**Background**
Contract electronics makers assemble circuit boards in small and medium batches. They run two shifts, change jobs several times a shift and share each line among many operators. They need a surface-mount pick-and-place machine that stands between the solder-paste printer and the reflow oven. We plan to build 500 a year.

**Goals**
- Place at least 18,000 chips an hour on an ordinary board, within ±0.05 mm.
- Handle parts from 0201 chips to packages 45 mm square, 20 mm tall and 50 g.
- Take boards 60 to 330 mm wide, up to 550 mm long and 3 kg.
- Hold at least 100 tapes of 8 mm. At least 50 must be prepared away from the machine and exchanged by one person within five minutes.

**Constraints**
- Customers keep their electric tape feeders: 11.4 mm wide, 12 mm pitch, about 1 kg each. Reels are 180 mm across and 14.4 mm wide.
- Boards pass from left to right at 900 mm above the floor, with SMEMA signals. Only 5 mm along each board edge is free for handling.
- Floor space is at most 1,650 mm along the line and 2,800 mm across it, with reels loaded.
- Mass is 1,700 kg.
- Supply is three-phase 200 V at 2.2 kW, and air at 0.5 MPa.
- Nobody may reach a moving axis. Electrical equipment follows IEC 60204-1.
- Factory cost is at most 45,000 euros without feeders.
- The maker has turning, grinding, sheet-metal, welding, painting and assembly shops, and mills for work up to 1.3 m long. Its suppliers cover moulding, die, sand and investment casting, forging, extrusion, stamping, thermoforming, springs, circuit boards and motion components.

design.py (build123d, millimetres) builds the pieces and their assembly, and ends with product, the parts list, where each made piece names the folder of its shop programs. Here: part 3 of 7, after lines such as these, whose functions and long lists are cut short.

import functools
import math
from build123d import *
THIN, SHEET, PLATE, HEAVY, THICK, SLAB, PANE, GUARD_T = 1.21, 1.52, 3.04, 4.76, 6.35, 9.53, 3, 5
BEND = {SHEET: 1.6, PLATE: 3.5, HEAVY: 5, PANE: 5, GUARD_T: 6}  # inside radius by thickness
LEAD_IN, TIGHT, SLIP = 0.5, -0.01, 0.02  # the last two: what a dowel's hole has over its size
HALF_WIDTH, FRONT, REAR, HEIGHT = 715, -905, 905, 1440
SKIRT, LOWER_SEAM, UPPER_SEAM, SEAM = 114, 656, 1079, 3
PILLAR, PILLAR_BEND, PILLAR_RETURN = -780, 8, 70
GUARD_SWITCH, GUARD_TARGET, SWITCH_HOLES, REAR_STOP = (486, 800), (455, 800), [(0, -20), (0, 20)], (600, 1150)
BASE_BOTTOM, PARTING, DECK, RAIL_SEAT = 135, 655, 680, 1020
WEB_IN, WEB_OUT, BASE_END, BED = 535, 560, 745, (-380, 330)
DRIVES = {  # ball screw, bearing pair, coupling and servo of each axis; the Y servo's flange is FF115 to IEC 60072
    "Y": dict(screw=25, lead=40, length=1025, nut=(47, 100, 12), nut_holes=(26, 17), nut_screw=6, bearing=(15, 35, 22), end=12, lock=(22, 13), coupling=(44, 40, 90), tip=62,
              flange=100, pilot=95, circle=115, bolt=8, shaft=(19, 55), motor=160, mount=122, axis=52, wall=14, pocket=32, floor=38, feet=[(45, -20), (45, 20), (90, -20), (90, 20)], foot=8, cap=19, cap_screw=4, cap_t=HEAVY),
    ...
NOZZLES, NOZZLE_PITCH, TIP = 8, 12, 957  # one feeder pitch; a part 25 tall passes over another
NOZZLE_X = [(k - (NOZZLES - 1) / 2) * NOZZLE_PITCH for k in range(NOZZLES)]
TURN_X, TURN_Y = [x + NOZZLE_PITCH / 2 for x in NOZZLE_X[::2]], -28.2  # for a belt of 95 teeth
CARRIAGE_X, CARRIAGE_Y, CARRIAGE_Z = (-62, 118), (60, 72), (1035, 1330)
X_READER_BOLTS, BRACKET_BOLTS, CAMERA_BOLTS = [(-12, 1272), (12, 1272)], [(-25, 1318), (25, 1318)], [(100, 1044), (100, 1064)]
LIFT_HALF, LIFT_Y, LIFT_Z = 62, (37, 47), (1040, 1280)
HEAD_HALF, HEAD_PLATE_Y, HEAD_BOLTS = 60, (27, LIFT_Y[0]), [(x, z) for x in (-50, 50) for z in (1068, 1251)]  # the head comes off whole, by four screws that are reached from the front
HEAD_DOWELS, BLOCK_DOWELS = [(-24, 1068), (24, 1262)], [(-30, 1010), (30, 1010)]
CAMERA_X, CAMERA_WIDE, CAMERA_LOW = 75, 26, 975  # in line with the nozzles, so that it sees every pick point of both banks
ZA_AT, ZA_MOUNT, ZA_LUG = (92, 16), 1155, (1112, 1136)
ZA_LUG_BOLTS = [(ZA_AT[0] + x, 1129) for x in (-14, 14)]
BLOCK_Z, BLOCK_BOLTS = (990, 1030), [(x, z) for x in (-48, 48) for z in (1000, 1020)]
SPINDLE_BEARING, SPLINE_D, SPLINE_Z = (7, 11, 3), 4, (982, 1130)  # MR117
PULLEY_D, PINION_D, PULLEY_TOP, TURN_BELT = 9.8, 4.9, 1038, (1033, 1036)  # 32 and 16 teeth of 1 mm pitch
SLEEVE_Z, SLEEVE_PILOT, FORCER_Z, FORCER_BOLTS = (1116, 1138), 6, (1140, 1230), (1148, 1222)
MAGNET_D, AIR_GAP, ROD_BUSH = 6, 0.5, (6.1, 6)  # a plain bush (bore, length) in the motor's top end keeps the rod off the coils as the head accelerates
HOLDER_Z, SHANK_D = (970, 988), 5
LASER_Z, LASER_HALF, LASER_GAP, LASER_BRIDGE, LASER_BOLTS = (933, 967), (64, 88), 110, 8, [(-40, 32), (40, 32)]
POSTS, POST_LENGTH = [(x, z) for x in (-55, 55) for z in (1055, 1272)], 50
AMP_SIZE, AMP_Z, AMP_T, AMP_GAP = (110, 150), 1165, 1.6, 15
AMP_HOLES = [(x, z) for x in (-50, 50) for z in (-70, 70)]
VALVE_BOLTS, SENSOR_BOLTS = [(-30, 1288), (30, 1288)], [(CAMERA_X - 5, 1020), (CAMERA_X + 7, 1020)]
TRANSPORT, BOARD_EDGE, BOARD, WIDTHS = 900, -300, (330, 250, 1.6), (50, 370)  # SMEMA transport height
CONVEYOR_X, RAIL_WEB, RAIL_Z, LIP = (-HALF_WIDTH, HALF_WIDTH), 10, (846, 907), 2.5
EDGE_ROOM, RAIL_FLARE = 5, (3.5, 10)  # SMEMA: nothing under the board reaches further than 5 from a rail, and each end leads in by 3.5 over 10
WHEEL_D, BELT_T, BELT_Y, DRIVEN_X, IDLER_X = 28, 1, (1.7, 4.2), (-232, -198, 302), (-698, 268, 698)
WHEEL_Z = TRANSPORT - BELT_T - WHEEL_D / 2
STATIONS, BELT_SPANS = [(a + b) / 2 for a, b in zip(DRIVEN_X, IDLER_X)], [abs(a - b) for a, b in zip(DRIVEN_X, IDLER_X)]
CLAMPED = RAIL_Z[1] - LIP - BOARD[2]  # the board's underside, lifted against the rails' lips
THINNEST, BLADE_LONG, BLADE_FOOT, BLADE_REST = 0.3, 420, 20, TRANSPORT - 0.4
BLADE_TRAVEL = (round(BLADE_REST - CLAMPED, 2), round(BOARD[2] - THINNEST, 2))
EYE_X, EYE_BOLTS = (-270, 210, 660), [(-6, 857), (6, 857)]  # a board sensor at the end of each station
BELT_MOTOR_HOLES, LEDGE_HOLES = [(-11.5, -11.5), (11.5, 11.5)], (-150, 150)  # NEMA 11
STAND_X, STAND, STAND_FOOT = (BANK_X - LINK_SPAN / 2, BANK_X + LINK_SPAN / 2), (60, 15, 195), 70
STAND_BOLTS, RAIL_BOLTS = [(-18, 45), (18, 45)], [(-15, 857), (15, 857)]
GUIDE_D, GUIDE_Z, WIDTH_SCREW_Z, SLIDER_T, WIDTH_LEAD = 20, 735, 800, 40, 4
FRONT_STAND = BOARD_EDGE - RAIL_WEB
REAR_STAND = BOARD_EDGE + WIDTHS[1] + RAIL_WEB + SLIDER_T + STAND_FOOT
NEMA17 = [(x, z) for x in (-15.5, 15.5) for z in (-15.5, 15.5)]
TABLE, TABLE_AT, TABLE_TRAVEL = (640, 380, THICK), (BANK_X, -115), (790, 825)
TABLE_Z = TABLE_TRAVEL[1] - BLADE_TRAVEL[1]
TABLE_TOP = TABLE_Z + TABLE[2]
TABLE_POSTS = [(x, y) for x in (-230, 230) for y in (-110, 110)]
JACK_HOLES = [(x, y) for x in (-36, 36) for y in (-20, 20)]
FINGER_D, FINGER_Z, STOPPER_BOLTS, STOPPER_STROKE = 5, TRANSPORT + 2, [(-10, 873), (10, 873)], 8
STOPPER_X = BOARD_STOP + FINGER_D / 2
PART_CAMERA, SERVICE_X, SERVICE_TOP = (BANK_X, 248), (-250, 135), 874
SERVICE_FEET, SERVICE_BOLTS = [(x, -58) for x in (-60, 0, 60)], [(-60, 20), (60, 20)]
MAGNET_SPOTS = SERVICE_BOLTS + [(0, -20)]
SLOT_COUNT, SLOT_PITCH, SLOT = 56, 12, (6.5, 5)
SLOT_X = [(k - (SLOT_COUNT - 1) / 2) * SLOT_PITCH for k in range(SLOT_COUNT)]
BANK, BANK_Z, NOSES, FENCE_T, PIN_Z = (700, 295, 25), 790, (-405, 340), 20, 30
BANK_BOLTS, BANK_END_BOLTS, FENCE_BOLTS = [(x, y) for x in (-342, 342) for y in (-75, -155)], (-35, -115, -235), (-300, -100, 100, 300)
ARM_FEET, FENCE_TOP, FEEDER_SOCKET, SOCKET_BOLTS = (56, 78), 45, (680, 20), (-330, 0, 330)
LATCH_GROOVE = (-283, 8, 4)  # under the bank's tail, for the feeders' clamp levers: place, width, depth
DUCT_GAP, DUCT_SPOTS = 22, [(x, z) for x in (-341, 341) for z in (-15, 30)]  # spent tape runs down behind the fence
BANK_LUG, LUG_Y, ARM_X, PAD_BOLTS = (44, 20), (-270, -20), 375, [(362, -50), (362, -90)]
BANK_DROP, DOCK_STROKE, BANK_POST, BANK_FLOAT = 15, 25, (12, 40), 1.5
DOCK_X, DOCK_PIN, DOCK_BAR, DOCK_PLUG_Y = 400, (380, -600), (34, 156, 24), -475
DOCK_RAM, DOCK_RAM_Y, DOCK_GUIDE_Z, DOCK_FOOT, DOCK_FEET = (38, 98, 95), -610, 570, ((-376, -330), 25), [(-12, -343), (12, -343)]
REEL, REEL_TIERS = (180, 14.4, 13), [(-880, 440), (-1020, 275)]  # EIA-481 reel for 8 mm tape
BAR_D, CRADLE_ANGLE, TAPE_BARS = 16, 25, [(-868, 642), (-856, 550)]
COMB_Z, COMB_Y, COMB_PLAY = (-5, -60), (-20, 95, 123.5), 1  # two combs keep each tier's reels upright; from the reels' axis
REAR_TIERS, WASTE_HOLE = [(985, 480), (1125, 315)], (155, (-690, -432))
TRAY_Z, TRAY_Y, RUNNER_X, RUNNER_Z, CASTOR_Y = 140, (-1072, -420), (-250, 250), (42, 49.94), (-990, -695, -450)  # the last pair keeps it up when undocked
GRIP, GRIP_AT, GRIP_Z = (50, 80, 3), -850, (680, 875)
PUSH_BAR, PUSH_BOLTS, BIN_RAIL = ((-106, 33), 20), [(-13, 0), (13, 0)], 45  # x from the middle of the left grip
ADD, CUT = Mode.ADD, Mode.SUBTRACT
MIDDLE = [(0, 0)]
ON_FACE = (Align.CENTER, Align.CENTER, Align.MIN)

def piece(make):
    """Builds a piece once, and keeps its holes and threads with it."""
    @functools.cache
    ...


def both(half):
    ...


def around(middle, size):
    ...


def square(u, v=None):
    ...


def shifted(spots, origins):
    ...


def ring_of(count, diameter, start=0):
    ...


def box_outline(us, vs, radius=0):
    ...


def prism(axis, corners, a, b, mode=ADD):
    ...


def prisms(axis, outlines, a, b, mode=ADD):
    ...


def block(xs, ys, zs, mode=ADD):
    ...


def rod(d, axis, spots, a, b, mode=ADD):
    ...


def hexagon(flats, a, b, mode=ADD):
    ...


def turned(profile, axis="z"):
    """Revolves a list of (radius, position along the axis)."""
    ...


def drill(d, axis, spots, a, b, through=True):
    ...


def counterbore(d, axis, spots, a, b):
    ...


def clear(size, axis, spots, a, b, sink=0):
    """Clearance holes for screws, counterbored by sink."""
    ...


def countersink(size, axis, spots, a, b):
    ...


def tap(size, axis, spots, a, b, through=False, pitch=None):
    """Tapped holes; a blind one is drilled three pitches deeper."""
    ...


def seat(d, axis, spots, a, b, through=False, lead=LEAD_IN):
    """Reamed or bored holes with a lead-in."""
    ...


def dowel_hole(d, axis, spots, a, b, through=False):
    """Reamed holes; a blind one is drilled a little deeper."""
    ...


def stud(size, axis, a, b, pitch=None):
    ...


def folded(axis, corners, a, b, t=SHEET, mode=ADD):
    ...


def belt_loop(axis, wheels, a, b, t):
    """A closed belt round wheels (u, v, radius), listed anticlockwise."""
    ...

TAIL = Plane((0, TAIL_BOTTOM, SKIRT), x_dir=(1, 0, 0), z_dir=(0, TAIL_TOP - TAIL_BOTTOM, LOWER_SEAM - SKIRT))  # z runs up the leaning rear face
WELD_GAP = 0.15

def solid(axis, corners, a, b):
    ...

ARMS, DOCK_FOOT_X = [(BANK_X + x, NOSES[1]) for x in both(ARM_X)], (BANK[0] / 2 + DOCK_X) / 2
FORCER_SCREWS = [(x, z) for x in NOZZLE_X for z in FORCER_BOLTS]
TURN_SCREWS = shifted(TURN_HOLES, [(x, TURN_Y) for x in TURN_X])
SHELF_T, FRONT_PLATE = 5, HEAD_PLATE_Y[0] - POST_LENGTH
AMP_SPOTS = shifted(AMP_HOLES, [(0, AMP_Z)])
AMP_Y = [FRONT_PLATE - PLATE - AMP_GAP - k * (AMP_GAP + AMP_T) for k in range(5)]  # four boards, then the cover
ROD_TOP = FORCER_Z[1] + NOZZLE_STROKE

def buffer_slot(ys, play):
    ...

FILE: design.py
@piece
def make_head_plate():
    front, back = HEAD_PLATE_Y
    with BuildPart() as plate:
        prism("y", box_outline(both(HEAD_HALF), (LASER_Z[1], LIFT_Z[1]), 3), front, back)
        buffer_slot(HEAD_PLATE_Y, 1)
        clear(3, "y", FORCER_SCREWS, back, front, 3.5)
        clear(4, "y", BLOCK_BOLTS + HEAD_BOLTS, back, front)
        tap(4, "y", POSTS, front, back, True)
        tap(4, "z", LASER_BOLTS, LASER_Z[1], LASER_Z[1] + 12)
        dowel_hole(4 + SLIP, "y", HEAD_DOWELS, front, back, True)
        dowel_hole(4 + TIGHT, "y", BLOCK_DOWELS, front, back, True)
    return plate.part


@piece
def make_lift_lug():  # holds the ZA ball nut
    drive = DRIVES["ZA"]
    with BuildPart() as lug:
        block(around(ZA_AT[0], 40), (ZA_AT[1] - 14, LIFT_Y[0]), ZA_LUG)
        seat(drive["nut"][0], "z", [ZA_AT], *ZA_LUG, True)
        tap(3, "z", shifted(square(*drive["nut_holes"]), [ZA_AT]), ZA_LUG[0], ZA_LUG[0] + 7)
        clear(4, "y", ZA_LUG_BOLTS, ZA_AT[1] - 14, LIFT_Y[0])
    return lug.part


@piece
def make_spindle_block():
    (low, high), (_, outside, wide), row = BLOCK_Z, SPINDLE_BEARING, [(x, 0) for x in NOZZLE_X]
    with BuildPart() as frame:
        block(both(56), (-13, HEAD_PLATE_Y[0]), BLOCK_Z)
        block(both(56), (TURN_Y - 14, 0), (high - SHELF_T, high))
        drill(outside - 1.5, "z", row, high, low)
        seat(outside - 0.012, "z", row, high, high - wide, lead=0.3)
        seat(outside - 0.012, "z", row, low, low + wide, lead=0.3)
        drill(7, "z", [(x, TURN_Y) for x in TURN_X], high, high - SHELF_T)
        clear(2, "z", TURN_SCREWS, high, high - SHELF_T)
        tap(4, "y", BLOCK_BOLTS, HEAD_PLATE_Y[0], HEAD_PLATE_Y[0] - 12)
        dowel_hole(4 + SLIP, "y", BLOCK_DOWELS, HEAD_PLATE_Y[0], HEAD_PLATE_Y[0] - 7)
    return frame.part


@piece
def make_spline_shaft():
    (low, high), ground = SPLINE_Z, (HOLDER_Z[1], SLEEVE_Z[0] + SLEEVE_PILOT)
    with BuildPart() as shaft:
        rod(SPLINE_D, "z", MIDDLE, *ground)
        for side in (-1, 1):
            block((side * 1.6, side * 3), both(0.5), ground, CUT)  # ball tracks
        stud(4, "z", ground[0], low)
        stud(4, "z", ground[1], high)
        rod(2, "z", MIDDLE, low, high, CUT)
    return shaft.part


SHAFT_FLAT = 0.5


@piece
def make_spline_nut():
    with BuildPart() as nut:
        rod(SPINDLE_BEARING[0], "z", MIDDLE, BLOCK_Z[0], PULLEY_TOP)
        rod(8.2, "z", MIDDLE, HOLDER_Z[1], BLOCK_Z[0])
        rod(SPLINE_D + 0.06, "z", MIDDLE, HOLDER_Z[1], PULLEY_TOP, CUT)
        block(both(4), (SPINDLE_BEARING[0] / 2 - SHAFT_FLAT, 4), (BLOCK_Z[1], PULLEY_TOP), CUT)
        for side in (-1, 1):
            block((side * 1.63, side * 3), both(0.47), (HOLDER_Z[1], PULLEY_TOP))  # ball rows
    return nut.part


@piece
def make_turn_pulley(outside, bore, flanged=False):
    with BuildPart() as pulley:
        rod(outside, "z", MIDDLE, BLOCK_Z[1] + 2.5, PULLEY_TOP)
        rod(bore + 1.2, "z", MIDDLE, BLOCK_Z[1], BLOCK_Z[1] + 2.5)
        for z in (TURN_BELT[0] - 0.6, TURN_BELT[1] + 0.2) * flanged:
            rod(outside + 1.8, "z", MIDDLE, z, z + 0.4)
        rod(bore + 0.03, "z", MIDDLE, BLOCK_Z[1], PULLEY_TOP, CUT)
        block(both(math.sqrt(bore * SHAFT_FLAT) + 0.05), (bore / 2 - SHAFT_FLAT + 0.02, bore / 2 + 0.04), (BLOCK_Z[1], PULLEY_TOP))
    return pulley.part


@piece
def make_turn_belt():
    with BuildPart() as belt:
        belt_loop("z", [(0, TURN_Y, PINION_D / 2), (NOZZLE_PITCH / 2, 0, PULLEY_D / 2), (-NOZZLE_PITCH / 2, 0, PULLEY_D / 2)], *TURN_BELT, 0.7)
    return belt.part


@piece
def make_small_motor(side, long, shaft, holes, size, pilot=0):
    """A square motor, its face on z = 0 and its shaft upward."""
    with BuildPart() as motor:
        prism("z", box_outline(both(side / 2), both(side / 2), side / 12), 0, -0.2 * long)
        prism("z", box_outline(both(side / 2), both(side / 2), side / 4), -0.2 * long, -long)
        if pilot:
            rod(pilot - 0.03, "z", MIDDLE, 0, 2)
        rod(shaft + 0.06, "z", MIDDLE, 2, -0.7 * long, CUT)
        tap(size, "z", holes, 0, -2 * size)
    return motor.part


@piece
def make_motor_shaft(d, out, long, flat=8):
    with BuildPart() as shaft:
        rod(d - 0.02, "z", MIDDLE, out, 0.05 - 0.7 * long)
        block(both(d), (d / 2 - SHAFT_FLAT, d), (out - flat, out), CUT)
    return shaft.part


@piece
def make_shaft_sleeve():  # its pilot centres it on the ground spline, its top face squares the magnet rod; it seats the spring
    low, high = SLEEVE_Z
    with BuildPart() as sleeve:
        turned([(0, low), (3.7, low), (4, low + 0.3), (4, high - 0.3), (3.7, high), (0, high)])
        dowel_hole(SPLINE_D + SLIP, "z", MIDDLE, low, low + SLEEVE_PILOT, True)
        tap(4, "z", MIDDLE, high, low + SLEEVE_PILOT, True)
    return sleeve.part


@piece
def make_magnet_rod():
    with BuildPart() as magnets:
        rod(MAGNET_D, "z", MIDDLE, SLEEVE_Z[1], ROD_TOP)
        stud(4, "z", SLEEVE_Z[1], SPLINE_Z[1])
        rod(2, "z", MIDDLE, SPLINE_Z[1], ROD_TOP, CUT)
        tap(3, "z", MIDDLE, ROD_TOP, ROD_TOP - 6)
    return magnets.part


@piece
def make_forcer():
    with BuildPart() as forcer:
        block(both(NOZZLE_PITCH / 2 - 0.2), (-12, HEAD_PLATE_Y[0]), FORCER_Z)
        rod(MAGNET_D + 2 * AIR_GAP, "z", MIDDLE, FORCER_Z[0], FORCER_Z[1] - ROD_BUSH[1], CUT)
        rod(ROD_BUSH[0], "z", MIDDLE, *FORCER_Z, CUT)
        tap(3, "y", [(0, z) for z in FORCER_BOLTS], HEAD_PLATE_Y[0], HEAD_PLATE_Y[0] - 7)
    return forcer.part


@piece
def make_rotary_fitting():
    with BuildPart() as fitting:
        hexagon(8, ROD_TOP, ROD_TOP + 4)
        rod(9, "z", MIDDLE, ROD_TOP + 4, ROD_TOP + 18)
        stud(3, "z", ROD_TOP, ROD_TOP - 4)
        rod(1.6, "z", MIDDLE, ROD_TOP - 4, ROD_TOP + 18, CUT)
    return fitting.part


SHANK_LONG, FILTER_T = 8, 3


@piece
def make_nozzle_holder():
    low, high = HOLDER_Z
    socket = low + SHANK_LONG + FILTER_T
    with BuildPart() as holder:
        turned([(0, low), (4.2, low), (4.5, low + 0.3), (4.5, high - 0.5), (4, high), (0, high)])
        seat(SHANK_D, "z", MIDDLE, low, socket, lead=0.3)
        tap(4, "z", MIDDLE, high, socket, True)
    return holder.part


FORK_GROOVE, SEAL_GROOVE, NOZZLE_LONG = (9.2, 11.2), (16, 17.3), HOLDER_Z[0] - TIP
NOZZLE_D, NOZZLE_SEAT, CUP, TIP_LONG = 10, 8, (8.6, 7), 3
# Outside and bore of the ceramic tips, with what they hold at 80 kPa: 0201 chips (0.15 mg) with 2.5 mN, 0402 and 0603 (to 5 mg) with 10 mN, 0805 to SOT (to 0.2 g) with 63 mN
TIP_SIZES = {"Fine tip": (0.4, 0.2), "Chip tip": (0.7, 0.4), "Medium tip": (1.8, 1)}


@piece
def make_nozzle(large):  # from the working end; the large one holds the 50 g of the biggest parts with 3 N, the small one takes a ceramic tip
    shank, top, flange = SHANK_D / 2 - 0.02, NOZZLE_LONG + SHANK_LONG, NOZZLE_D / 2
    nose = [(0, 0), (CUP[0] / 2, 0), (CUP[0] / 2, NOZZLE_SEAT)] if large else [(0, TIP_LONG), (1.8, TIP_LONG), (2.4, 6), (2.4, NOZZLE_SEAT)]
    with BuildPart() as nozzle:
        turned([*nose, (flange, NOZZLE_SEAT), (flange, FORK_GROOVE[0]), (2.5, FORK_GROOVE[0]), (2.5, FORK_GROOVE[1]), (flange, FORK_GROOVE[1]), (flange, NOZZLE_LONG),
                (shank, NOZZLE_LONG), (shank, SEAL_GROOVE[0]), (1.65, SEAL_GROOVE[0]), (1.65, SEAL_GROOVE[1]), (shank, SEAL_GROOVE[1]), (shank, top - 0.4), (shank - 0.4, top), (0, top)])
        drill(2, "z", MIDDLE, top, nose[0][1])
        if large:
            drill(CUP[1], "z", MIDDLE, 0, 6, False)
    return nozzle.part


@piece
def make_nozzle_tip(name):
    outside, bore = (d / 2 for d in TIP_SIZES[name])
    with BuildPart() as tip:
        turned([(bore, 0), (outside, 0), (outside, 0.8), (1.5, 2.6), (1.5, TIP_LONG), (0.98, TIP_LONG), (0.98, 2 * TIP_LONG), (0.6, 2 * TIP_LONG), (0.6, 2.5), (bore, 0.8)])
    return tip.part


@piece
def make_o_ring():
    with BuildPart() as ring:
        Torus(2.15, 0.5)
    ring.part.standard = "ORING 3.3x1"
    return ring.part


@piece
def make_laser_sensor():  # sender in front, line camera behind, joined over the nozzle tips; a part 74 square turns between them, and one of 150 x 50 lies along the gap
    (wide, deep), (low, high) = LASER_HALF, LASER_Z
    with BuildPart() as sensor:
        prism("z", box_outline(both(wide), both(deep), 5), low, high)
        block(both(wide), both(LASER_GAP / 2), (low, high - LASER_BRIDGE), CUT)
        prism("z", box_outline(both(52), both(12), 5), low, high, CUT)
        for side in (-1, 1):
            block(both(54), (side * LASER_GAP / 2, side * (LASER_GAP / 2 + 1)), (low + 3, low + 11), CUT)  # windows
        clear(4, "z", LASER_BOLTS, high - LASER_BRIDGE, high, 4.5)
    return sensor.part


@piece
def make_fiducial_camera():
    (left, right), near, zs = around(CAMERA_X, CAMERA_WIDE), LIFT_HALF + 2, (CARRIAGE_Z[0], 1072)
    with BuildPart() as camera:
        block((left, right), both(15), (1005, zs[1]))
        block((near, right), (15, CARRIAGE_Y[0]), zs)
        block((near, CAMERA_BOLTS[0][0] + 10), (CARRIAGE_Y[0] - 20, CARRIAGE_Y[0]), zs)
        rod(20, "z", [(CAMERA_X, 0)], CAMERA_LOW + 15, 1005)
        rod(CAMERA_WIDE + 2, "z", [(CAMERA_X, 0)], CAMERA_LOW, CAMERA_LOW + 15)  # ring light
        rod(14, "z", [(CAMERA_X, 0)], CAMERA_LOW, CAMERA_LOW + 12, CUT)
        clear(4, "y", CAMERA_BOLTS, CARRIAGE_Y[0] - 20, CARRIAGE_Y[0])
        tap(3, "y", SENSOR_BOLTS, -15, -7)
    return camera.part


@piece
def make_height_sensor():
    with BuildPart() as sensor:
        prism("y", box_outline(around(CAMERA_X + 1, 21), (CAMERA_LOW, 1028), 3), -15, -33)
        clear(3, "y", SENSOR_BOLTS, -33, -15)
    return sensor.part


@piece
def make_front_plate():
    with BuildPart() as plate:
        prism("y", box_outline(both(LIFT_HALF), (1048, 1300), 4), FRONT_PLATE, FRONT_PLATE - PLATE)
        prism("y", box_outline(both(42), (1110, 1250), 6), FRONT_PLATE, FRONT_PLATE - PLATE, CUT)  # way for the motor leads
        drill(9, "y", HEAD_BOLTS, FRONT_PLATE - PLATE, FRONT_PLATE)  # for the key
        clear(4, "y", POSTS, FRONT_PLATE - PLATE, FRONT_PLATE)
        tap(3, "y", AMP_SPOTS + VALVE_BOLTS, FRONT_PLATE - PLATE, FRONT_PLATE, True)
    return plate.part


@piece
def make_amplifier_board(channels):
    with BuildPart() as board:
        prism("z", box_outline(*(both(s / 2) for s in AMP_SIZE)), 0, AMP_T)
        drill(3.2, "z", AMP_HOLES, 0, AMP_T)
    return board.part


@piece
def make_head_cover():
    face, back = AMP_Y[-1] - SHEET, AMP_Y[0]
    with BuildPart() as cover:
        folded("z", [(-LIFT_HALF, back), (-LIFT_HALF, face), (LIFT_HALF, face), (LIFT_HALF, back)], *around(AMP_Z, AMP_SIZE[1] + 14))
        clear(3, "y", AMP_SPOTS, face, face + SHEET)
        drill(9, "y", [(x, AMP_Z + z) for x in range(-36, 37, 18) for z in range(-54, 55, 18)], face, face + SHEET)
    return cover.part


VALVE_Y, VALVE_TOP = FRONT_PLATE - PLATE - 12, 1318


@piece
def make_valve_island():
    back = FRONT_PLATE - PLATE
    with BuildPart() as island:
        block(both(50), (back, back - 24), (1278, 1298))
        prisms("z", [box_outline(around(x, 10), around(VALVE_Y, 22)) for x in NOZZLE_X], 1298, VALVE_TOP)
        clear(3, "y", VALVE_BOLTS, back - 24, back)
    return island.part


# ---- Conveyor: y from the rail's inner face; side is 1 for the front rail and -1 for the rear
LEDGE_Z, LEDGE_GAP, SPACER_D = WHEEL_Z + 6, 1.5, 6
WHEEL_FACE, WHEEL_GROOVE, WHEEL_HUB, HUB_SCREW, AXLE_D = 0.3, (BELT_Y[0] - 0.2, BELT_Y[1] + 0.2), -7.5, -4, 8  # hubs and axles lie inside the rail
LEDGE_SCREWS = [(x + u, LEDGE_Z) for x in STATIONS for u in LEDGE_HOLES]
BELT_MOTOR_SCREWS = shifted(BELT_MOTOR_HOLES, [(x, WHEEL_Z) for x in DRIVEN_X])
CONVEYOR_BOLTS = shifted(RAIL_BOLTS, [(x, 0) for x in STAND_X])
STOPPER_SCREWS, EYE_SCREWS = shifted(STOPPER_BOLTS, [(STOPPER_X, 0)]), shifted(EYE_BOLTS, [(x, 0) for x in EYE_X])
WIDTH_SPAN = REAR_STAND - FRONT_STAND


def rail_blank(side):
    (low, high), back = RAIL_Z, -side * RAIL_WEB
    return solid("x", [(0, low), (0, high - LIP), (side * LIP, high - LIP), (side * LIP, high), (back, high), (back, low)], *CONVEYOR_X)


def flare_line(side, end):
    """The lead-in at one end of a rail, in plan: from that end to beyond the lip."""
    (deep, long), x = RAIL_FLARE, end * HALF_WIDTH
    return [(x, -side * deep), (x - 2 * end * long, side * deep)]


@piece
def make_conveyor_rail(side):
    back = -side * RAIL_WEB
    with BuildPart() as rail:
        add(rail_blank(side))
        prisms("z", [[*flare_line(side, end), (end * HALF_WIDTH, side * RAIL_FLARE[0])] for end in (-1, 1)], *RAIL_Z, CUT)
        drill(22, "y", [(x, WHEEL_Z) for x in DRIVEN_X], back, 0)
        drill(3.5, "z", [(x, side * HUB_SCREW) for x in DRIVEN_X], RAIL_Z[1], WHEEL_Z + 10.5)  # for the hub screws
        countersink(2.5, "y", BELT_MOTOR_SCREWS, 0, back)
        clear(5, "y", CONVEYOR_BOLTS, 0, back)
        dowel_hole(AXLE_D, "y", [(x, WHEEL_Z) for x in IDLER_X], back, 0, True)
        tap(3, "y", LEDGE_SCREWS + (STOPPER_SCREWS + EYE_SCREWS) * (side > 0), back, 0, True)
        if side > 0:
            drill(FINGER_D + 0.5, "y", [(STOPPER_X, FINGER_Z)], back, LIP)
    return rail.part


@piece
def make_belt_ledge():
    with BuildPart() as ledge:
        block(both(min(BELT_SPANS) / 2 - 18), (LEDGE_GAP, EDGE_ROOM), (TRANSPORT - BELT_T - 15, TRANSPORT - BELT_T))
        countersink(3, "y", [(x, LEDGE_Z) for x in LEDGE_HOLES], EDGE_ROOM, LEDGE_GAP)
    return ledge.part


@piece
def make_clamp_blade():  # slides on the ledge's spacers; the table lifts it, and it presses the board's edge under the lip
    (down, up), radius, faces = BLADE_TRAVEL, SPACER_D / 2, around(LEDGE_GAP / 2, THIN)
    with BuildPart() as blade:
        prism("y", box_outline(both(BLADE_LONG / 2), (TABLE_TOP, CLAMPED), 3), *faces)
        prism("y", box_outline(both(BLADE_LONG / 2 - BLADE_FOOT), around(TABLE_TOP, 20), 3), *faces, CUT)  # clears the table's screws at every width
        prisms("y", [box_outline(around(x, 24), (TABLE_TOP + 2, EYE_BOLTS[0][1] + 15), 3) for x in both(EYE_X[1] - STATIONS[1])], *faces, CUT)  # and the board sensor
        prisms("y", [box_outline(around(x, SPACER_D + 0.4), (LEDGE_Z - up - radius, LEDGE_Z - down + radius), radius) for x in LEDGE_HOLES], *faces, CUT)
    return blade.part


@piece
def make_board_sensor():
    with BuildPart() as eye:
        block(both(10), (0, 24), around(EYE_BOLTS[0][1], 18))
        rod(5, "z", [(0, 19)], EYE_BOLTS[0][1] + 8, EYE_BOLTS[0][1] + 9, CUT)  # lens
        clear(3, "y", EYE_BOLTS, 24, 0)
    return eye.part


AXLE_GROOVE = (-RAIL_WEB - 0.9, -RAIL_WEB - 0.1)


def wheel_profile(*hub):
    (near, far), rim, flange = WHEEL_GROOVE, WHEEL_D / 2, WHEEL_D / 2 + 0.6
    return [(0, hub[0][1]), *hub, (hub[-1][0], WHEEL_FACE), (flange, WHEEL_FACE), (flange, near), (rim, near), (rim, far), (flange, far), (flange, EDGE_ROOM), (0, EDGE_ROOM)]

@piece
def make_belt_wheel():
    with BuildPart() as wheel:
        turned(wheel_profile((6, WHEEL_HUB)))
        seat(5, "z", MIDDLE, WHEEL_HUB, EDGE_ROOM, True, 0.3)
        tap(3, "y", [(0, HUB_SCREW)], 6, 1.9, True)
    return wheel.part


@piece
def make_idler_wheel():  # its axle runs in the rail, behind which a clip keeps it
    (far, near), axle = AXLE_GROOVE, AXLE_D / 2 - 0.04
    with BuildPart() as wheel:
        turned(wheel_profile((axle - 0.5, far - 2.5), (axle, far - 2), (axle, far), (3, far), (3, near), (axle, near)))
    return wheel.part


@piece
def make_edge_belt(span):
    with BuildPart() as belt:
        belt_loop("y", [(x, WHEEL_Z, WHEEL_D / 2) for x in both(span / 2)], *BELT_Y, BELT_T)
    return belt.part


@piece
def make_stand():  # its foot stops the slider
    wide, thick, high = STAND
    with BuildPart() as stand:
        prism("x", [(-thick, DECK), (STAND_FOOT, DECK), (STAND_FOOT, DECK + thick), (0, DECK + thick, 9), (0, DECK + high), (-thick, DECK + high)], *both(wide / 2))
        clear(8, "z", STAND_BOLTS, DECK + thick, DECK)
        seat(GUIDE_D, "y", [(0, GUIDE_Z)], 0, -thick, True)
        seat(22 - 0.02, "y", [(0, WIDTH_SCREW_Z)], 0, -thick, True)
        clear(3, "y", shifted(NEMA17, [(0, WIDTH_SCREW_Z)]), 0, -thick)
        tap(5, "y", RAIL_BOLTS, 0, -thick, True)
        tap(5, "x", [(-thick / 2, GUIDE_Z)], wide / 2, GUIDE_D / 2 - 1, True)
    return stand.part


@piece
def make_guide_shaft():
    with BuildPart() as shaft:
        rod(GUIDE_D - 0.02, "z", MIDDLE, -STAND[1], WIDTH_SPAN + STAND[1])
    return shaft.part


NUT_HOLES = [(-12, 0), (12, 0)]
LINK_D, LINK_OUT, LINK_LONG, LINK_SCREW = 30, STAND[1] + 2, 20, 16.5  # the link belt runs in front of the stands, where it slips off


@piece
def make_slider():
    with BuildPart() as slider:
        block(both(25), (0, SLIDER_T), (DECK + 8, DECK + STAND[2]))
        seat(32, "y", [(0, GUIDE_Z)], SLIDER_T, 0, True)
        drill(16, "y", [(0, WIDTH_SCREW_Z)], SLIDER_T, 0)
        tap(4, "y", shifted(NUT_HOLES, [(0, WIDTH_SCREW_Z)]), SLIDER_T, SLIDER_T - 10)
        tap(5, "y", RAIL_BOLTS, 0, 13)
    return slider.part


@piece
def make_width_screw(driven):
    with BuildPart() as screw:
        rod(8, "z", MIDDLE, -LINK_OUT - LINK_LONG, WIDTH_SPAN + 7)
        block(both(4), (-4, SHAFT_FLAT - 4), (-LINK_OUT - LINK_LONG, -LINK_OUT - 10), CUT)
        rod(10, "z", MIDDLE, 0, WIDTH_SPAN + (STAND[1] + 33.55) * driven)
    return screw.part


@piece
def make_lead_nut(tapped):  # from the seat of its flange
    with BuildPart() as nut:
        prism("z", box_outline(both(17), both(10), 9), 0, 6)
        rod(15.9, "z", MIDDLE, *((6, 22) if tapped else (0, -20)))
        rod(10.06, "z", MIDDLE, -20, 22, CUT)
        if tapped:
            tap(4, "z", NUT_HOLES, 0, 6, True)
        else:
            clear(4, "z", NUT_HOLES, 6, 0)
    return nut.part


@piece
def make_link_pulley():
    with BuildPart() as pulley:
        turned([(4.01, 0), (17, 0), (17, 1), (LINK_D / 2, 1), (LINK_D / 2, 12), (17, 12), (17, 13), (10, 13), (10, LINK_LONG), (4.01, LINK_LONG)])
        tap(4, "y", [(0, LINK_SCREW)], 10, 3, True)
    return pulley.part


@piece
def make_link_belt():
    with BuildPart() as belt:
        belt_loop("y", [(x, WIDTH_SCREW_Z, LINK_D / 2) for x in STAND_X], FRONT_STAND - LINK_OUT - 2, FRONT_STAND - LINK_OUT - 11, 1.5)
    return belt.part


@piece
def make_support_table():
    long, deep, thick = TABLE
    with BuildPart() as table:
        prism("z", box_outline(both(long / 2), both(deep / 2), 8), 0, thick)
        drill(16, "z", MIDDLE, thick, 0)
        clear(6, "z", TABLE_POSTS, thick, 0)
        clear(4, "z", NUT_HOLES, thick, 0)
    return table.part


@piece
def make_table_post():
    with BuildPart() as post:
        rod(16, "z", MIDDLE, DECK + TABLE_Z - TABLE_TRAVEL[0], TABLE_Z)
        tap(6, "z", MIDDLE, TABLE_Z, TABLE_Z - 14)
    return post.part


@piece
def make_flanged_bush():
    with BuildPart() as bush:
        prism("z", box_outline(both(26), both(14), 13), 0, 6)
        rod(28, "z", MIDDLE, 6, 70)
        rod(16.04, "z", MIDDLE, 0, 70, CUT)
        clear(5, "z", [(-19, 0), (19, 0)], 6, 0)
    return bush.part


@piece
def make_jack_motor():
    with BuildPart() as motor:
        prism("z", box_outline(both(44), both(28.5), 4), 0, 6)
        prism("z", box_outline(both(28.5), both(28.5), 9), 6, 62)
        rod(10.06, "z", MIDDLE, 20, 62, CUT)
        clear(5, "z", JACK_HOLES, 6, 0)
    return motor.part


@piece
def make_jack_screw():
    stop = TABLE_TRAVEL[1] - DECK
    with BuildPart() as screw:
        rod(10, "z", MIDDLE, 20.05, stop)
        rod(14, "z", MIDDLE, stop, stop + 5)
    return screw.part


@piece
def make_support_pin():
    top = CLAMPED - TABLE_TOP
    with BuildPart() as pin:
        turned([(0, 0), (11, 0), (11, 12), (3, 16), (3, top - 8), (1, top), (0, top)])
    return pin.part


PISTON_Z, PISTON_Y, STOPPER_BACK = 885, -15, -RAIL_WEB - 28


@piece
def make_stopper_cylinder():  # outside the front rail
    with BuildPart() as cylinder:
        block(both(13.5), (STOPPER_BACK, -RAIL_WEB), (868, RAIL_Z[1] - 1))
        rod(12, "y", [(0, PISTON_Z)], PISTON_Y, PISTON_Y - 6 - STOPPER_STROKE, CUT)
        rod(6.06, "y", [(0, PISTON_Z)], PISTON_Y, STOPPER_BACK, CUT)
        rod(FINGER_D + 0.06, "y", [(0, FINGER_Z)], -RAIL_WEB, STOPPER_BACK, CUT)
        clear(3, "y", STOPPER_BOLTS, STOPPER_BACK, -RAIL_WEB)
    return cylinder.part


@piece
def make_stopper_rod():  # its guide rod is the finger, which reaches through the rail over the belt, and leaves the board's underside free
    yoke, reach = STOPPER_BACK - 1, STOPPER_STROKE - 1
    with BuildPart() as ram:
        rod(11.94, "y", [(0, PISTON_Z)], PISTON_Y, PISTON_Y - 6)
        rod(6, "y", [(0, PISTON_Z)], PISTON_Y, yoke)
        block(both(5), (yoke - 4, yoke), (PISTON_Z - 5, FINGER_Z + 4))
        rod(FINGER_D, "y", [(0, FINGER_Z)], yoke, reach)
        block(both(FINGER_D), (-1, reach), (TRANSPORT - 1, TRANSPORT + 0.1), CUT)
    return ram.part


@piece
def make_work_board():
    with BuildPart() as board:
        block((-BOARD[0], 0), (0.25, BOARD[1] - 0.25), (0, BOARD[2]))
    return board.part


@piece
def make_part_camera():
    with BuildPart() as camera:
        prism("z", box_outline(both(60), both(40), 5), 0, 8)
        block(both(32), both(32), (8, 150))
        prism("z", ring_of(8, 92, 22.5), 150, 215)  # three-colour ring light
        with Locations((0, 0, 175)):
            Cone(18, 38, 40, align=ON_FACE, mode=CUT)
        clear(5, "z", square(52, 30), 8, 0)
    return camera.part


@piece
def make_service_stand():
    high = SERVICE_TOP - DECK
    with BuildPart() as stand:
        folded("x", [(-72, 0), (-38, 0), (-38, high - PLATE), (38, high - PLATE)], *both(80), PLATE)
        clear(5, "z", SERVICE_FEET, PLATE, 0)
        tap(3, "z", MAGNET_SPOTS, high, high - PLATE, True)
    return stand.part


RACK, RACK_X, RACK_ROWS, SHUTTER_STROKE = (180, 68, 20), [NOZZLE_PITCH * (k - 5.5) for k in range(12)], (-22, 4), 9  # the front row takes the head's own nozzles
POCKETS, POCKET_DEEP = [(x, y) for y in RACK_ROWS for x in RACK_X], FORK_GROOVE[0] - NOZZLE_SEAT + 0.2
SHUTTER_STUDS, SLIDE_X, SLIDE_SEAT = [(-82, 15), (82, 15)], RACK[0] / 2 + 8, 14
SLIDE_BOLTS, SHUTTER_BOLTS = [(-18, 5), (0, 5)], [(SLIDE_X, -14), (SLIDE_X, 4)]


@piece
def make_rack_bar():  # each nozzle sits by its flange in a pocket
    long, deep, high = RACK
    with BuildPart() as bar:
        block(both(long / 2), both(deep / 2), (0, high))
        drill(CUP[0] + 0.2, "z", POCKETS, high, 0)
        counterbore(NOZZLE_D + 0.2, "z", POCKETS, high, high - POCKET_DEEP)
        clear(3, "z", SERVICE_BOLTS, high, 0, 4)
        tap(4, "z", SHUTTER_STUDS, high, high - 9)
        tap(3, "x", SLIDE_BOLTS, long / 2, long / 2 - 8)
    return bar.part


@piece
def make_nozzle_rack():  # the shutter: its forks lock the nozzles in their pockets, and strip them off the head; a spring shuts it, air opens it
    (front, rear), half, fork = RACK_ROWS, RACK[0] / 2, 2.65
    with BuildPart() as rack:
        prism("z", box_outline((-half, SLIDE_X + 8), (front - 3, 26), 2), 0, SHEET)
        prism("z", box_outline(both(RACK_X[-1] + 8), (rear - NOZZLE_D / 2 - SHUTTER_STROKE - 1, rear - 3), 2), 0, SHEET, CUT)
        prisms("z", [box_outline(around(x, 2 * fork), (y - 7, y + fork), fork) for x, y in POCKETS], 0, SHEET, CUT)
        prisms("z", [box_outline(around(x, 5.3), (y - SHUTTER_STROKE - 2.5, y + 2.5), 2.5) for x, y in SHUTTER_STUDS], 0, SHEET, CUT)
        clear(3, "z", SHUTTER_BOLTS, SHEET, 0)
    return rack.part


@piece
def make_shutter_stud():
    with BuildPart() as guide:
        turned([(0, 0), (2.5, 0), (2.5, 1.7), (4.5, 1.7), (4.5, 4.7), (0, 4.7)])
        stud(4, "z", 0, -7)
        hexagon(2.5, 4.7, 2.7, CUT)
    return guide.part


def slide_rail(play):
    return [(SLIDE_X + s * (x + play), z) for s in (-1, 1) for x, z in ((2.5, SLIDE_SEAT - 4), (4, SLIDE_SEAT - 1 + play))[::-s]]


@piece
def make_shutter_cylinder():
    with BuildPart() as cylinder:
        block(around(SLIDE_X, 16), (-26, 24), (0, SLIDE_SEAT - 4))
        prism("y", slide_rail(0), -26, 24)
        clear(3, "x", SLIDE_BOLTS, SLIDE_X + 8, SLIDE_X - 8)
    return cylinder.part


@piece
def make_shutter_slide():
    with BuildPart() as table:
        block(around(SLIDE_X, 15), (-22, 12), (SLIDE_SEAT - 3.8, RACK[2]))
        prism("y", slide_rail(0.04), -22, 12, CUT)
        tap(3, "z", SHUTTER_BOLTS, RACK[2], RACK[2] - 4.5)
    return table.part


MAGNET_HIGH = 4.5


@piece
def make_pot_magnet():
    with BuildPart() as magnet:
        rod(16, "z", MIDDLE, 0, MAGNET_HIGH)
        stud(3, "z", 0, -5)
    return magnet.part


def open_box(long, deep, high):
    """A folded tray on z = 0; its front and rear walls close the corners."""
    corner = BEND[SHEET] + SHEET + 1
    folded("y", [(-long / 2, high), (-long / 2, 0), (long / 2, 0), (long / 2, high)], *both(deep / 2 - corner))
    folded("x", [(-deep / 2, high), (-deep / 2, 0), (deep / 2, 0), (deep / 2, high)], *both(long / 2 - corner))
    for side in (-1, 1):
        block(both(long / 2), (side * deep / 2, side * (deep / 2 - SHEET)), (corner + 1, high))


@piece
def make_reject_box():  # it stands on three magnets, and lifts out
    with BuildPart() as box:
        open_box(150, 70, 25)
    return box.part


# ---- Feeder banks: from the middle of the feeders' nose line on the bank's top; the bank lies toward -y
FENCE_SCREWS, BANK_END_SCREWS = [(x, -15) for x in FENCE_BOLTS], [(y, -15) for y in BANK_END_BOLTS]
SOCKET_SCREWS = [(x, FENCE_T / 2) for x in SOCKET_BOLTS]
ARM_BOLTS, LUG_MIDDLE = [(ARM_X, y) for _, y in BANK_BOLTS[:2]], BANK_LUG[1] / 2 - BANK[2]
LUG_TOP, BUSH = BANK_Z - BANK[2] + BANK_LUG[1], (10, 15, BANK_LUG[1])


@piece
def make_bank():
    wide, deep, thick = BANK
    with BuildPart() as bank:
        block(both(wide / 2), (-deep, 0), (-thick, 0))
        prisms("z", [box_outline(around(x, SLOT[0]), (-deep, 0)) for x in SLOT_X], 0, -SLOT[1], CUT)
        block(both(wide / 2), around(*LATCH_GROOVE[:2]), (-thick, LATCH_GROOVE[2] - thick), CUT)
        clear(6, "z", BANK_BOLTS, 0, -thick, 7)
        tap(6, "y", FENCE_SCREWS, 0, -14)
        for side in (-1, 1):
            tap(6, "x", BANK_END_SCREWS, side * wide / 2, side * (wide / 2 - 14))
    return bank.part


@piece
def make_fence():  # locates each feeder's nose pin
    with BuildPart() as fence:
        block(both(BANK[0] / 2), (0, FENCE_T), (-BANK[2], FENCE_TOP))
        seat(4, "y", [(x, PIN_Z) for x in SLOT_X], 0, FENCE_T, True)
        clear(6, "y", FENCE_SCREWS, FENCE_T, 0)
        tap(4, "z", SOCKET_SCREWS, FENCE_TOP, FENCE_TOP - 9)
        tap(4, "y", DUCT_SPOTS, FENCE_T, FENCE_T - 10)
    return fence.part


@piece
def make_feeder_socket():  # its spring contacts meet the pads on each feeder's nose
    long, high = FEEDER_SOCKET
    with BuildPart() as strip:
        block(both(long / 2), (0, FENCE_T), (FENCE_TOP, FENCE_TOP + high))
        clear(4, "z", SOCKET_SCREWS, FENCE_TOP + high, FENCE_TOP, 6)
    return strip.part


@piece
def make_bank_arm():
    top, low = -BANK[2], DECK - BANK_Z
    with BuildPart() as arm:
        prism("x", [(-190, top), (-190, top - 20), (-40, top - 20, 20), (12, low + 18, 10), (12, low), (88, low), (88, low + 16), (40, low + 16, 9), (20, top)], *both(15))
        clear(8, "z", [(0, y) for y in ARM_FEET], low + 16, low)
        tap(6, "z", [(0, y) for _, y in ARM_BOLTS], top, top - 20, True)
    return arm.part


@piece
def make_bank_lug():  # at either end of a bank, the left one turned over; the dock lifts and pins the front bank by it, and the rear one is screwed to its arms
    (wide, high), near = BANK_LUG, BANK[0] / 2
    with BuildPart() as lug:
        block((near, near + wide), LUG_Y, both(high / 2))
        clear(6, "x", [(y, 0) for y in BANK_END_BOLTS], near + wide, near, 7)
        clear(6, "z", ARM_BOLTS, high / 2, -high / 2)
        seat(BUSH[1], "z", [(DOCK_PIN[0], DOCK_PIN[1] - NOSES[0])], high / 2, -high / 2, True)
        tap(3, "z", PAD_BOLTS, high / 2, high / 2 - 8)
    return lug.part


@piece
def make_bank_post():  # keeps the bank on its trolley, with play for the dock's pins
    d, long = BANK_POST
    with BuildPart() as post:
        rod(d, "z", MIDDLE, 0, -long)
        tap(6, "z", MIDDLE, 0, -14)
    return post.part


@piece
def make_dock_plug():  # contact pads for the feeders' 24 V and bus, which the lift presses against the dock's socket
    (x, near), (_, far) = PAD_BOLTS
    with BuildPart() as plug:
        prism("z", box_outline(around(x, 20), (far - 10, near + 10), 3), 0, 3)
        countersink(3, "z", PAD_BOLTS, 3, 0)
    return plug.part


@piece
def make_tape_duct():  # turns the spent tapes down at the feeders' noses, and leads them back under the bank
    back, top = FENCE_T + DUCT_GAP + SHEET, 113.5
    with BuildPart() as duct:
        folded("x", [(-34, -116), (back, -38.5), (back, top - 24), (back - 24, top), (3, top)], *both(BANK[0] / 2 - 3))
        clear(4, "y", DUCT_SPOTS, back, back - SHEET)
    return duct.part


# ---- The dock: x from the inner face of its plate
DOCK_BAR_BOLTS = [(DOCK_PIN[1] + y, LUG_TOP + DOCK_BAR[2] / 2) for y in both(55)]
RAM_TOP = BANK_Z - BANK[2]
RAM_BODY = RAM_TOP - 20 - DOCK_STROKE
RAM_BOLTS = shifted(square(42, 36), [(0, RAM_BODY - DOCK_RAM[2] / 2)])
DOCK_SWITCH_Z = LUG_TOP + 15
DOCK_SWITCH_BOLTS = [(DOCK_PLUG_Y + y, DOCK_SWITCH_Z) for _, y in SWITCH_HOLES]
BARRIER_Y, BARRIER_Z, GUIDE_MOUTH, DOCK_WAY = 20, BANK_Z + 121, PILLAR + PILLAR_RETURN + 4, (-525, 660)


@piece
def make_dock_plate():
    ((_, back), _), top, low, front = DOCK_FOOT, DOCK_SWITCH_Z + 12, DOCK_GUIDE_Z - 15, DOCK_PIN[1] - DOCK_BAR[1] / 2 - 2
    with BuildPart() as plate:
        prism("x", [(back, DECK + 2), (back, DECK + 55, 10), (back - 80, top, 10), (front, top, 8), (front, low + 65, 10), (GUIDE_MOUTH, low + 39, 10), (GUIDE_MOUTH, low, 8),
                    (BED[0] - 10, low, 8), (BED[0] - 10, DECK + 2, 6)], *both(SLAB / 2))
        clear(6, "x", DOCK_BAR_BOLTS, *both(SLAB / 2))
        clear(4, "x", DOCK_SWITCH_BOLTS, *both(SLAB / 2))
        drill(20, "x", [DOCK_WAY], *both(SLAB / 2))  # for the cylinder's hose and lead
        tap(6, "x", shifted(RAM_BOLTS, [(DOCK_RAM_Y, 0)]), *both(SLAB / 2), True)
    return plate.part


@piece
def make_dock_foot():
    ys, high = DOCK_FOOT
    with BuildPart() as foot:
        block(both(DOCK_X - DOCK_FOOT_X), ys, (DECK, DECK + high))
        clear(8, "z", DOCK_FEET, DECK + high, DECK)
    return foot.part


@piece
def make_dock_guide():  # centres a trolley that comes 8 aside to 1, and stops it at home
    way, home = BANK[0] / 2 + THICK + 1 - DOCK_X, TRAY_Y[1]
    with BuildPart() as guide:
        prism("z", [(0, GUIDE_MOUTH), (0, home + 25), (way - 10, home + 25, 4), (way - 10, home), (way, home), (way, GUIDE_MOUTH + 30, 20), (way + 10, GUIDE_MOUTH)], *both(THICK / 2))
    return guide.part


@piece
def make_dock_bar():  # the bank's datum; it is set to a gauge
    wide, long, high = DOCK_BAR
    pin = DOCK_PIN[0] - DOCK_X
    with BuildPart() as bar:
        block((-wide, 0), both(long / 2), (LUG_TOP, LUG_TOP + high))
        tap(6, "x", shifted(DOCK_BAR_BOLTS, [(-DOCK_PIN[1], 0)]), 0, -14)
        tap(6, "z", [(pin, y) for y in both(BARRIER_Y)], LUG_TOP + high, LUG_TOP + high - 12)
        dowel_hole(8 + TIGHT, "z", [(pin, 0)], LUG_TOP, LUG_TOP + high, True)
    return bar.part


@piece
def make_dock_pin(diamond):
    radius = BUSH[0] / 2 - 0.01
    with BuildPart() as pin:
        turned([(0, -9), (radius - 3, -9), (radius, -3.5), (radius, 0), (4, 0), (4, 13.5), (3.5, 14), (0, 14)])
        if diamond:  # relieved along the bank
            prism("z", [(3.2, 0), (1.5, radius), (-1.5, radius), (-3.2, 0), (-1.5, -radius), (1.5, -radius)], -9, 0, Mode.INTERSECT)
            rod(8, "z", MIDDLE, 0, 14)
    return pin.part


RAM_RODS = [(-DOCK_RAM[0] / 2, y) for y in both(20)]


@piece
def make_dock_cylinder():
    wide, long, high = DOCK_RAM
    with BuildPart() as cylinder:
        block((-wide, 0), both(long / 2), (RAM_BODY - high, RAM_BODY))
        rod(16.06, "z", RAM_RODS, RAM_BODY, RAM_BODY - 20, CUT)
        rod(32, "z", RAM_RODS, RAM_BODY - 20, RAM_BODY - 35 - DOCK_STROKE, CUT)
        clear(6, "x", RAM_BOLTS, -wide, 0, 7)
    return cylinder.part


@piece
def make_dock_ram():
    wide, long, _ = DOCK_RAM
    with BuildPart() as ram:
        block((1 - wide, -1), both(long / 2 - 1), (RAM_BODY + DOCK_STROKE, RAM_TOP))
        rod(16, "z", RAM_RODS, RAM_BODY + DOCK_STROKE, RAM_BODY - 22)
        rod(31.9, "z", RAM_RODS, RAM_BODY - 22, RAM_BODY - 32)
    return ram.part


@piece
def make_light_barrier():  # looks along the feeders' tops, for one that stands proud
    high = BARRIER_Z - LUG_TOP - DOCK_BAR[2]
    with BuildPart() as barrier:
        hexagon(12, 0, high - 10)
        block(both(7), both(7), (high - 10, high + 8))
        rod(5, "x", [(0, high)], -7, -6, CUT)  # lens
        stud(6, "z", 0, -9)
    return barrier.part


FEEDER_HALF = SLOT_PITCH / 2 - 0.3


@piece
def make_feeder():
    back, jaw = -445, -BANK[2] - 0.1  # the jaw under the bank keeps it from tipping; the lever's hook rises from it into the bank's groove
    with BuildPart() as feeder:
        prism("x", [(0, 0), (-BANK[1] - 5, 0), (-BANK[1] - 5, jaw), (LATCH_GROOVE[0] + 10, jaw), (LATCH_GROOVE[0] + 10, jaw - 10), (-BANK[1] - 9, jaw - 16), (-BANK[1] - 20, -125), (back, -125), (back, -99), (back - 5, -99), (back - 5, -80), (back, -80), (back, -18), (back + 18, -14), (back + 18, 20), (back, 40),
                    (back, 62), (back + 8, 66), (back + 8, 88), (-395, 88), (-395, 117), (-165, 117), (-155, 110), (0, 110)], *both(FEEDER_HALF))
        block(both(SLOT[0] / 2 - 0.05), (-BANK[1] + 10, -15), (0.2 - SLOT[1], 0))
        rod(3.95, "y", [(0, PIN_Z)], 0, 12)
    return feeder.part


@piece
def make_feeder_handle():
    with BuildPart() as handle:
        prism("x", [(-395, 88), (-440, 88), (-440, 135), (-418, 155), (-323, 155), (-323, 139), (-395, 128)], *both(FEEDER_HALF - 0.7))
    return handle.part


@piece
def make_reel():
    outside, wide, bore = REEL
    with BuildPart() as reel:
        turned([(bore / 2, -wide / 2), (outside / 2, -wide / 2), (outside / 2, 2 - wide / 2), (outside / 2 - 3, 2 - wide / 2), (outside / 2 - 3, wide / 2 - 2), (outside / 2, wide / 2 - 2), (outside / 2, wide / 2), (bore / 2, wide / 2)], "x")
    return reel.part


# ---- Trolley: x from the middle of the bank
INNER = BANK[0] / 2
CRADLES = [(y + s * (REEL[0] + BAR_D) / 2 * math.sin(math.radians(CRADLE_ANGLE)), z - (REEL[0] + BAR_D) / 2 * math.cos(math.radians(CRADLE_ANGLE))) for y, z in REEL_TIERS for s in (-1, 1)]
REAR_CRADLES = [(y + v - REEL_TIERS[0][0], z + w - REEL_TIERS[0][1]) for y, z in REAR_TIERS for v, w in CRADLES[:2]]
LEDGE_TOP, TRAY_TOP, SIDE_GUARD = BANK_Z - BANK[2] - BANK_DROP, TRAY_Z + PLATE, ((-738, -703), 895)  # the sides rise beside the feeders to shut the bay
CHUTE_WALL, CHUTE_KNEE, FUNNEL_TOP = REEL_TIERS[0][0] + COMB_Y[2], 340, 480
FUNNEL_WAY = Vector(INNER - WASTE_HOLE[0], 0, FUNNEL_TOP - TRAY_TOP)


@piece
def make_trolley_side():
    (front, back), ((near, far), top), seat_z = TRAY_Y, SIDE_GUARD, LEDGE_TOP - THICK
    with BuildPart() as side:
        prism("x", [(back, TRAY_Z), (back, seat_z), (far, seat_z, 4), (far, top, 8), (near, top, 8), (near, 600, 10),
                    (-822, 600, 10), (-835, GRIP_Z[0]), (-835, GRIP_Z[1] - 6), (-884, GRIP_Z[1] - 6), (-884, 640, 60), (-868, 534, 6), (-775, 534, 10), (-720, 505, 10),
                    (-720, 364, 10), (-936, 364, 6), (-936, 338, 6), (-800, 338), (-800, 318), (-1040, 236), (-1040, 295, 4), (-1056, 295, 4), (front - 4, 200), (front - 4, TRAY_Z, 8)], *both(THICK / 2))
    return side.part


@piece
def make_bank_ledge():  # the bank lies on it while the trolley is out
    with BuildPart() as ledge:
        prism("z", box_outline((INNER - 25, INNER + THICK), (NOSES[0] + LATCH_GROOVE[0] + 18, TRAY_Y[1]), 3), *both(THICK / 2))
        drill(BANK_POST[0] + 2 * BANK_FLOAT, "z", shifted(BANK_BOLTS[2:], [(0, NOSES[0])]), *both(THICK / 2))
    return ledge.part


@piece
def make_reel_comb():
    tips, root, back = COMB_Y
    gap, xs = REEL[1] + 2 * COMB_PLAY, [SLOT_X[0] + SLOT_PITCH * (2 * k - 1) for k in range(SLOT_COUNT // 2 + 1)]
    with BuildPart() as comb:
        block(both(INNER), (root, back), both(PLATE / 2))
        prisms("z", [box_outline(around(x, 2 * SLOT_PITCH - gap), (tips, back), 3.5) for x in xs], *both(PLATE / 2))
    return comb.part


@piece
def make_rack_side():  # of the rear bank's reel rack
    (near, high), (far, low) = REAR_TIERS
    door = [tuple(TAIL.from_local_coords((0, PLATE, v)))[1:] for v in (190, 390)]
    with BuildPart() as side:
        prism("x", [door[0], (near + 15, low - 110, 10), (far + 60, low - 110, 10), (far + 60, low - 65, 10), (near + 60, low + 10, 10), (near + 60, high - 70, 10), (near - 85, high + 20, 10), door[1]], *both(PLATE / 2))
    return side.part


@piece
def make_trolley_grip():
    wide, deep, wall = GRIP
    with BuildPart() as grip:
        prism("z", box_outline(both(wide / 2), both(deep / 2), 9), *GRIP_Z)
        prism("z", box_outline(both(wide / 2 - wall), both(deep / 2 - wall), 9 - wall), *GRIP_Z, CUT)
    return grip.part


@piece
def make_grip_cap():
    wide, deep, _ = GRIP
    with BuildPart() as cap:
        prism("z", box_outline(both(wide / 2), both(deep / 2), 9), 0, THICK)
        tap(5, "z", PUSH_BOLTS, THICK, 0, True)
    return cap.part


@piece
def make_push_bar():
    (tip, end), side = PUSH_BAR
    with BuildPart() as bar:
        prism("y", [(tip + side, 0), (end, 0), (end, side), (tip, side)], *both(side / 2))
        clear(5, "z", PUSH_BOLTS, side, 0, 6)
    return bar.part


@piece
def make_tape_comb():  # keeps the tapes apart in front of the lower tape bar
    with BuildPart() as comb:
        block(both(INNER), (-8, 0), both(PLATE / 2))
        prisms("z", [box_outline(around(x + SLOT_PITCH / 2, 10), (-18, -4), 3) for x in SLOT_X[::2]], *both(PLATE / 2))
    return comb.part


@piece
def make_trolley_bar():
    with BuildPart() as bar:
        rod(BAR_D, "x", MIDDLE, *both(INNER))
    return bar.part


@piece
def make_trolley_tray():
    front, back = TRAY_Y
    with BuildPart() as tray:
        folded("x", [(front, TRAY_Z + 38), (front, TRAY_Z), (back, TRAY_Z)], *both(INNER), PLATE)
        prisms("y", [box_outline(around(x + SLOT_PITCH, 10), (TRAY_Z + 22, TRAY_Z + 30), 4) for x in SLOT_X[1:-1:2]], front, front + PLATE, CUT)
        prism("z", box_outline(both(WASTE_HOLE[0]), WASTE_HOLE[1], 3), TRAY_Z, TRAY_TOP, CUT)  # spent tape falls into the bin
    return tray.part


@piece
def make_tape_chute():  # the front wall of the waste funnel; welded to tray and sides, it carries the load across to the middle posts
    knee = (-840, 545)
    with BuildPart() as chute:
        folded("x", [(-856, 652), knee, (CHUTE_WALL, knee[1] + knee[0] - CHUTE_WALL), (CHUTE_WALL, CHUTE_KNEE), (WASTE_HOLE[1][0] - SHEET, TRAY_TOP)], *both(INNER))
    return chute.part


@piece
def make_funnel_back():  # it does the same for the rear posts
    with BuildPart() as wall:
        block(both(INNER), (WASTE_HOLE[1][1], WASTE_HOLE[1][1] + SHEET), (TRAY_TOP, LOWER_SEAM))
    return wall.part


@piece
def make_funnel_side():  # x runs up its slope of 60 degrees
    (front, back), long, wall = WASTE_HOLE[1], FUNNEL_WAY.length, CHUTE_WALL + SHEET + WELD_GAP
    with BuildPart() as side:
        prism("z", [(0, back), (0, front + WELD_GAP), (long * (CHUTE_KNEE - TRAY_TOP) / FUNNEL_WAY.Z + 1, wall), (long, wall), (long, back)], *both(SHEET / 2))
    return side.part


@piece
def make_trolley_post():
    with BuildPart() as post:
        prism("z", box_outline(both(20), both(20), 4), RUNNER_Z[1], TRAY_Z)
        prism("z", box_outline(both(17), both(17), 1), RUNNER_Z[1], TRAY_Z, CUT)
    return post.part


@piece
def make_trolley_runner():
    with BuildPart() as runner:
        prism("z", box_outline(both(27), (CASTOR_Y[0] - 30, CASTOR_Y[-1] + 30), 6), *RUNNER_Z)
        tap(8, "z", [(0, y) for y in CASTOR_Y], *RUNNER_Z, True)
    return runner.part


@piece
def make_castor_fork():
    with BuildPart() as fork:
        rod(24, "z", MIDDLE, RUNNER_Z[0], RUNNER_Z[0] - 7)
        stud(8, "z", RUNNER_Z[0], RUNNER_Z[0] + 10)
        for xs in both(8):
            prism("x", [(8, RUNNER_Z[0] - 6), (-8, RUNNER_Z[0] - 6), (-17, 9, 4), (-3, 9, 4)], xs - 1, xs + 1)
        rod(5, "x", [(-9, 16)], -8, 8)
    return fork.part


@piece
def make_castor_wheel():
    with BuildPart() as wheel:
        rod(32, "x", [(-9, 16)], -6.9, 6.9)
        chamfer(wheel.edges().filter_by(GeomType.CIRCLE), 1.5)
        rod(5.06, "x", [(-9, 16)], -7, 7, CUT)
    return wheel.part
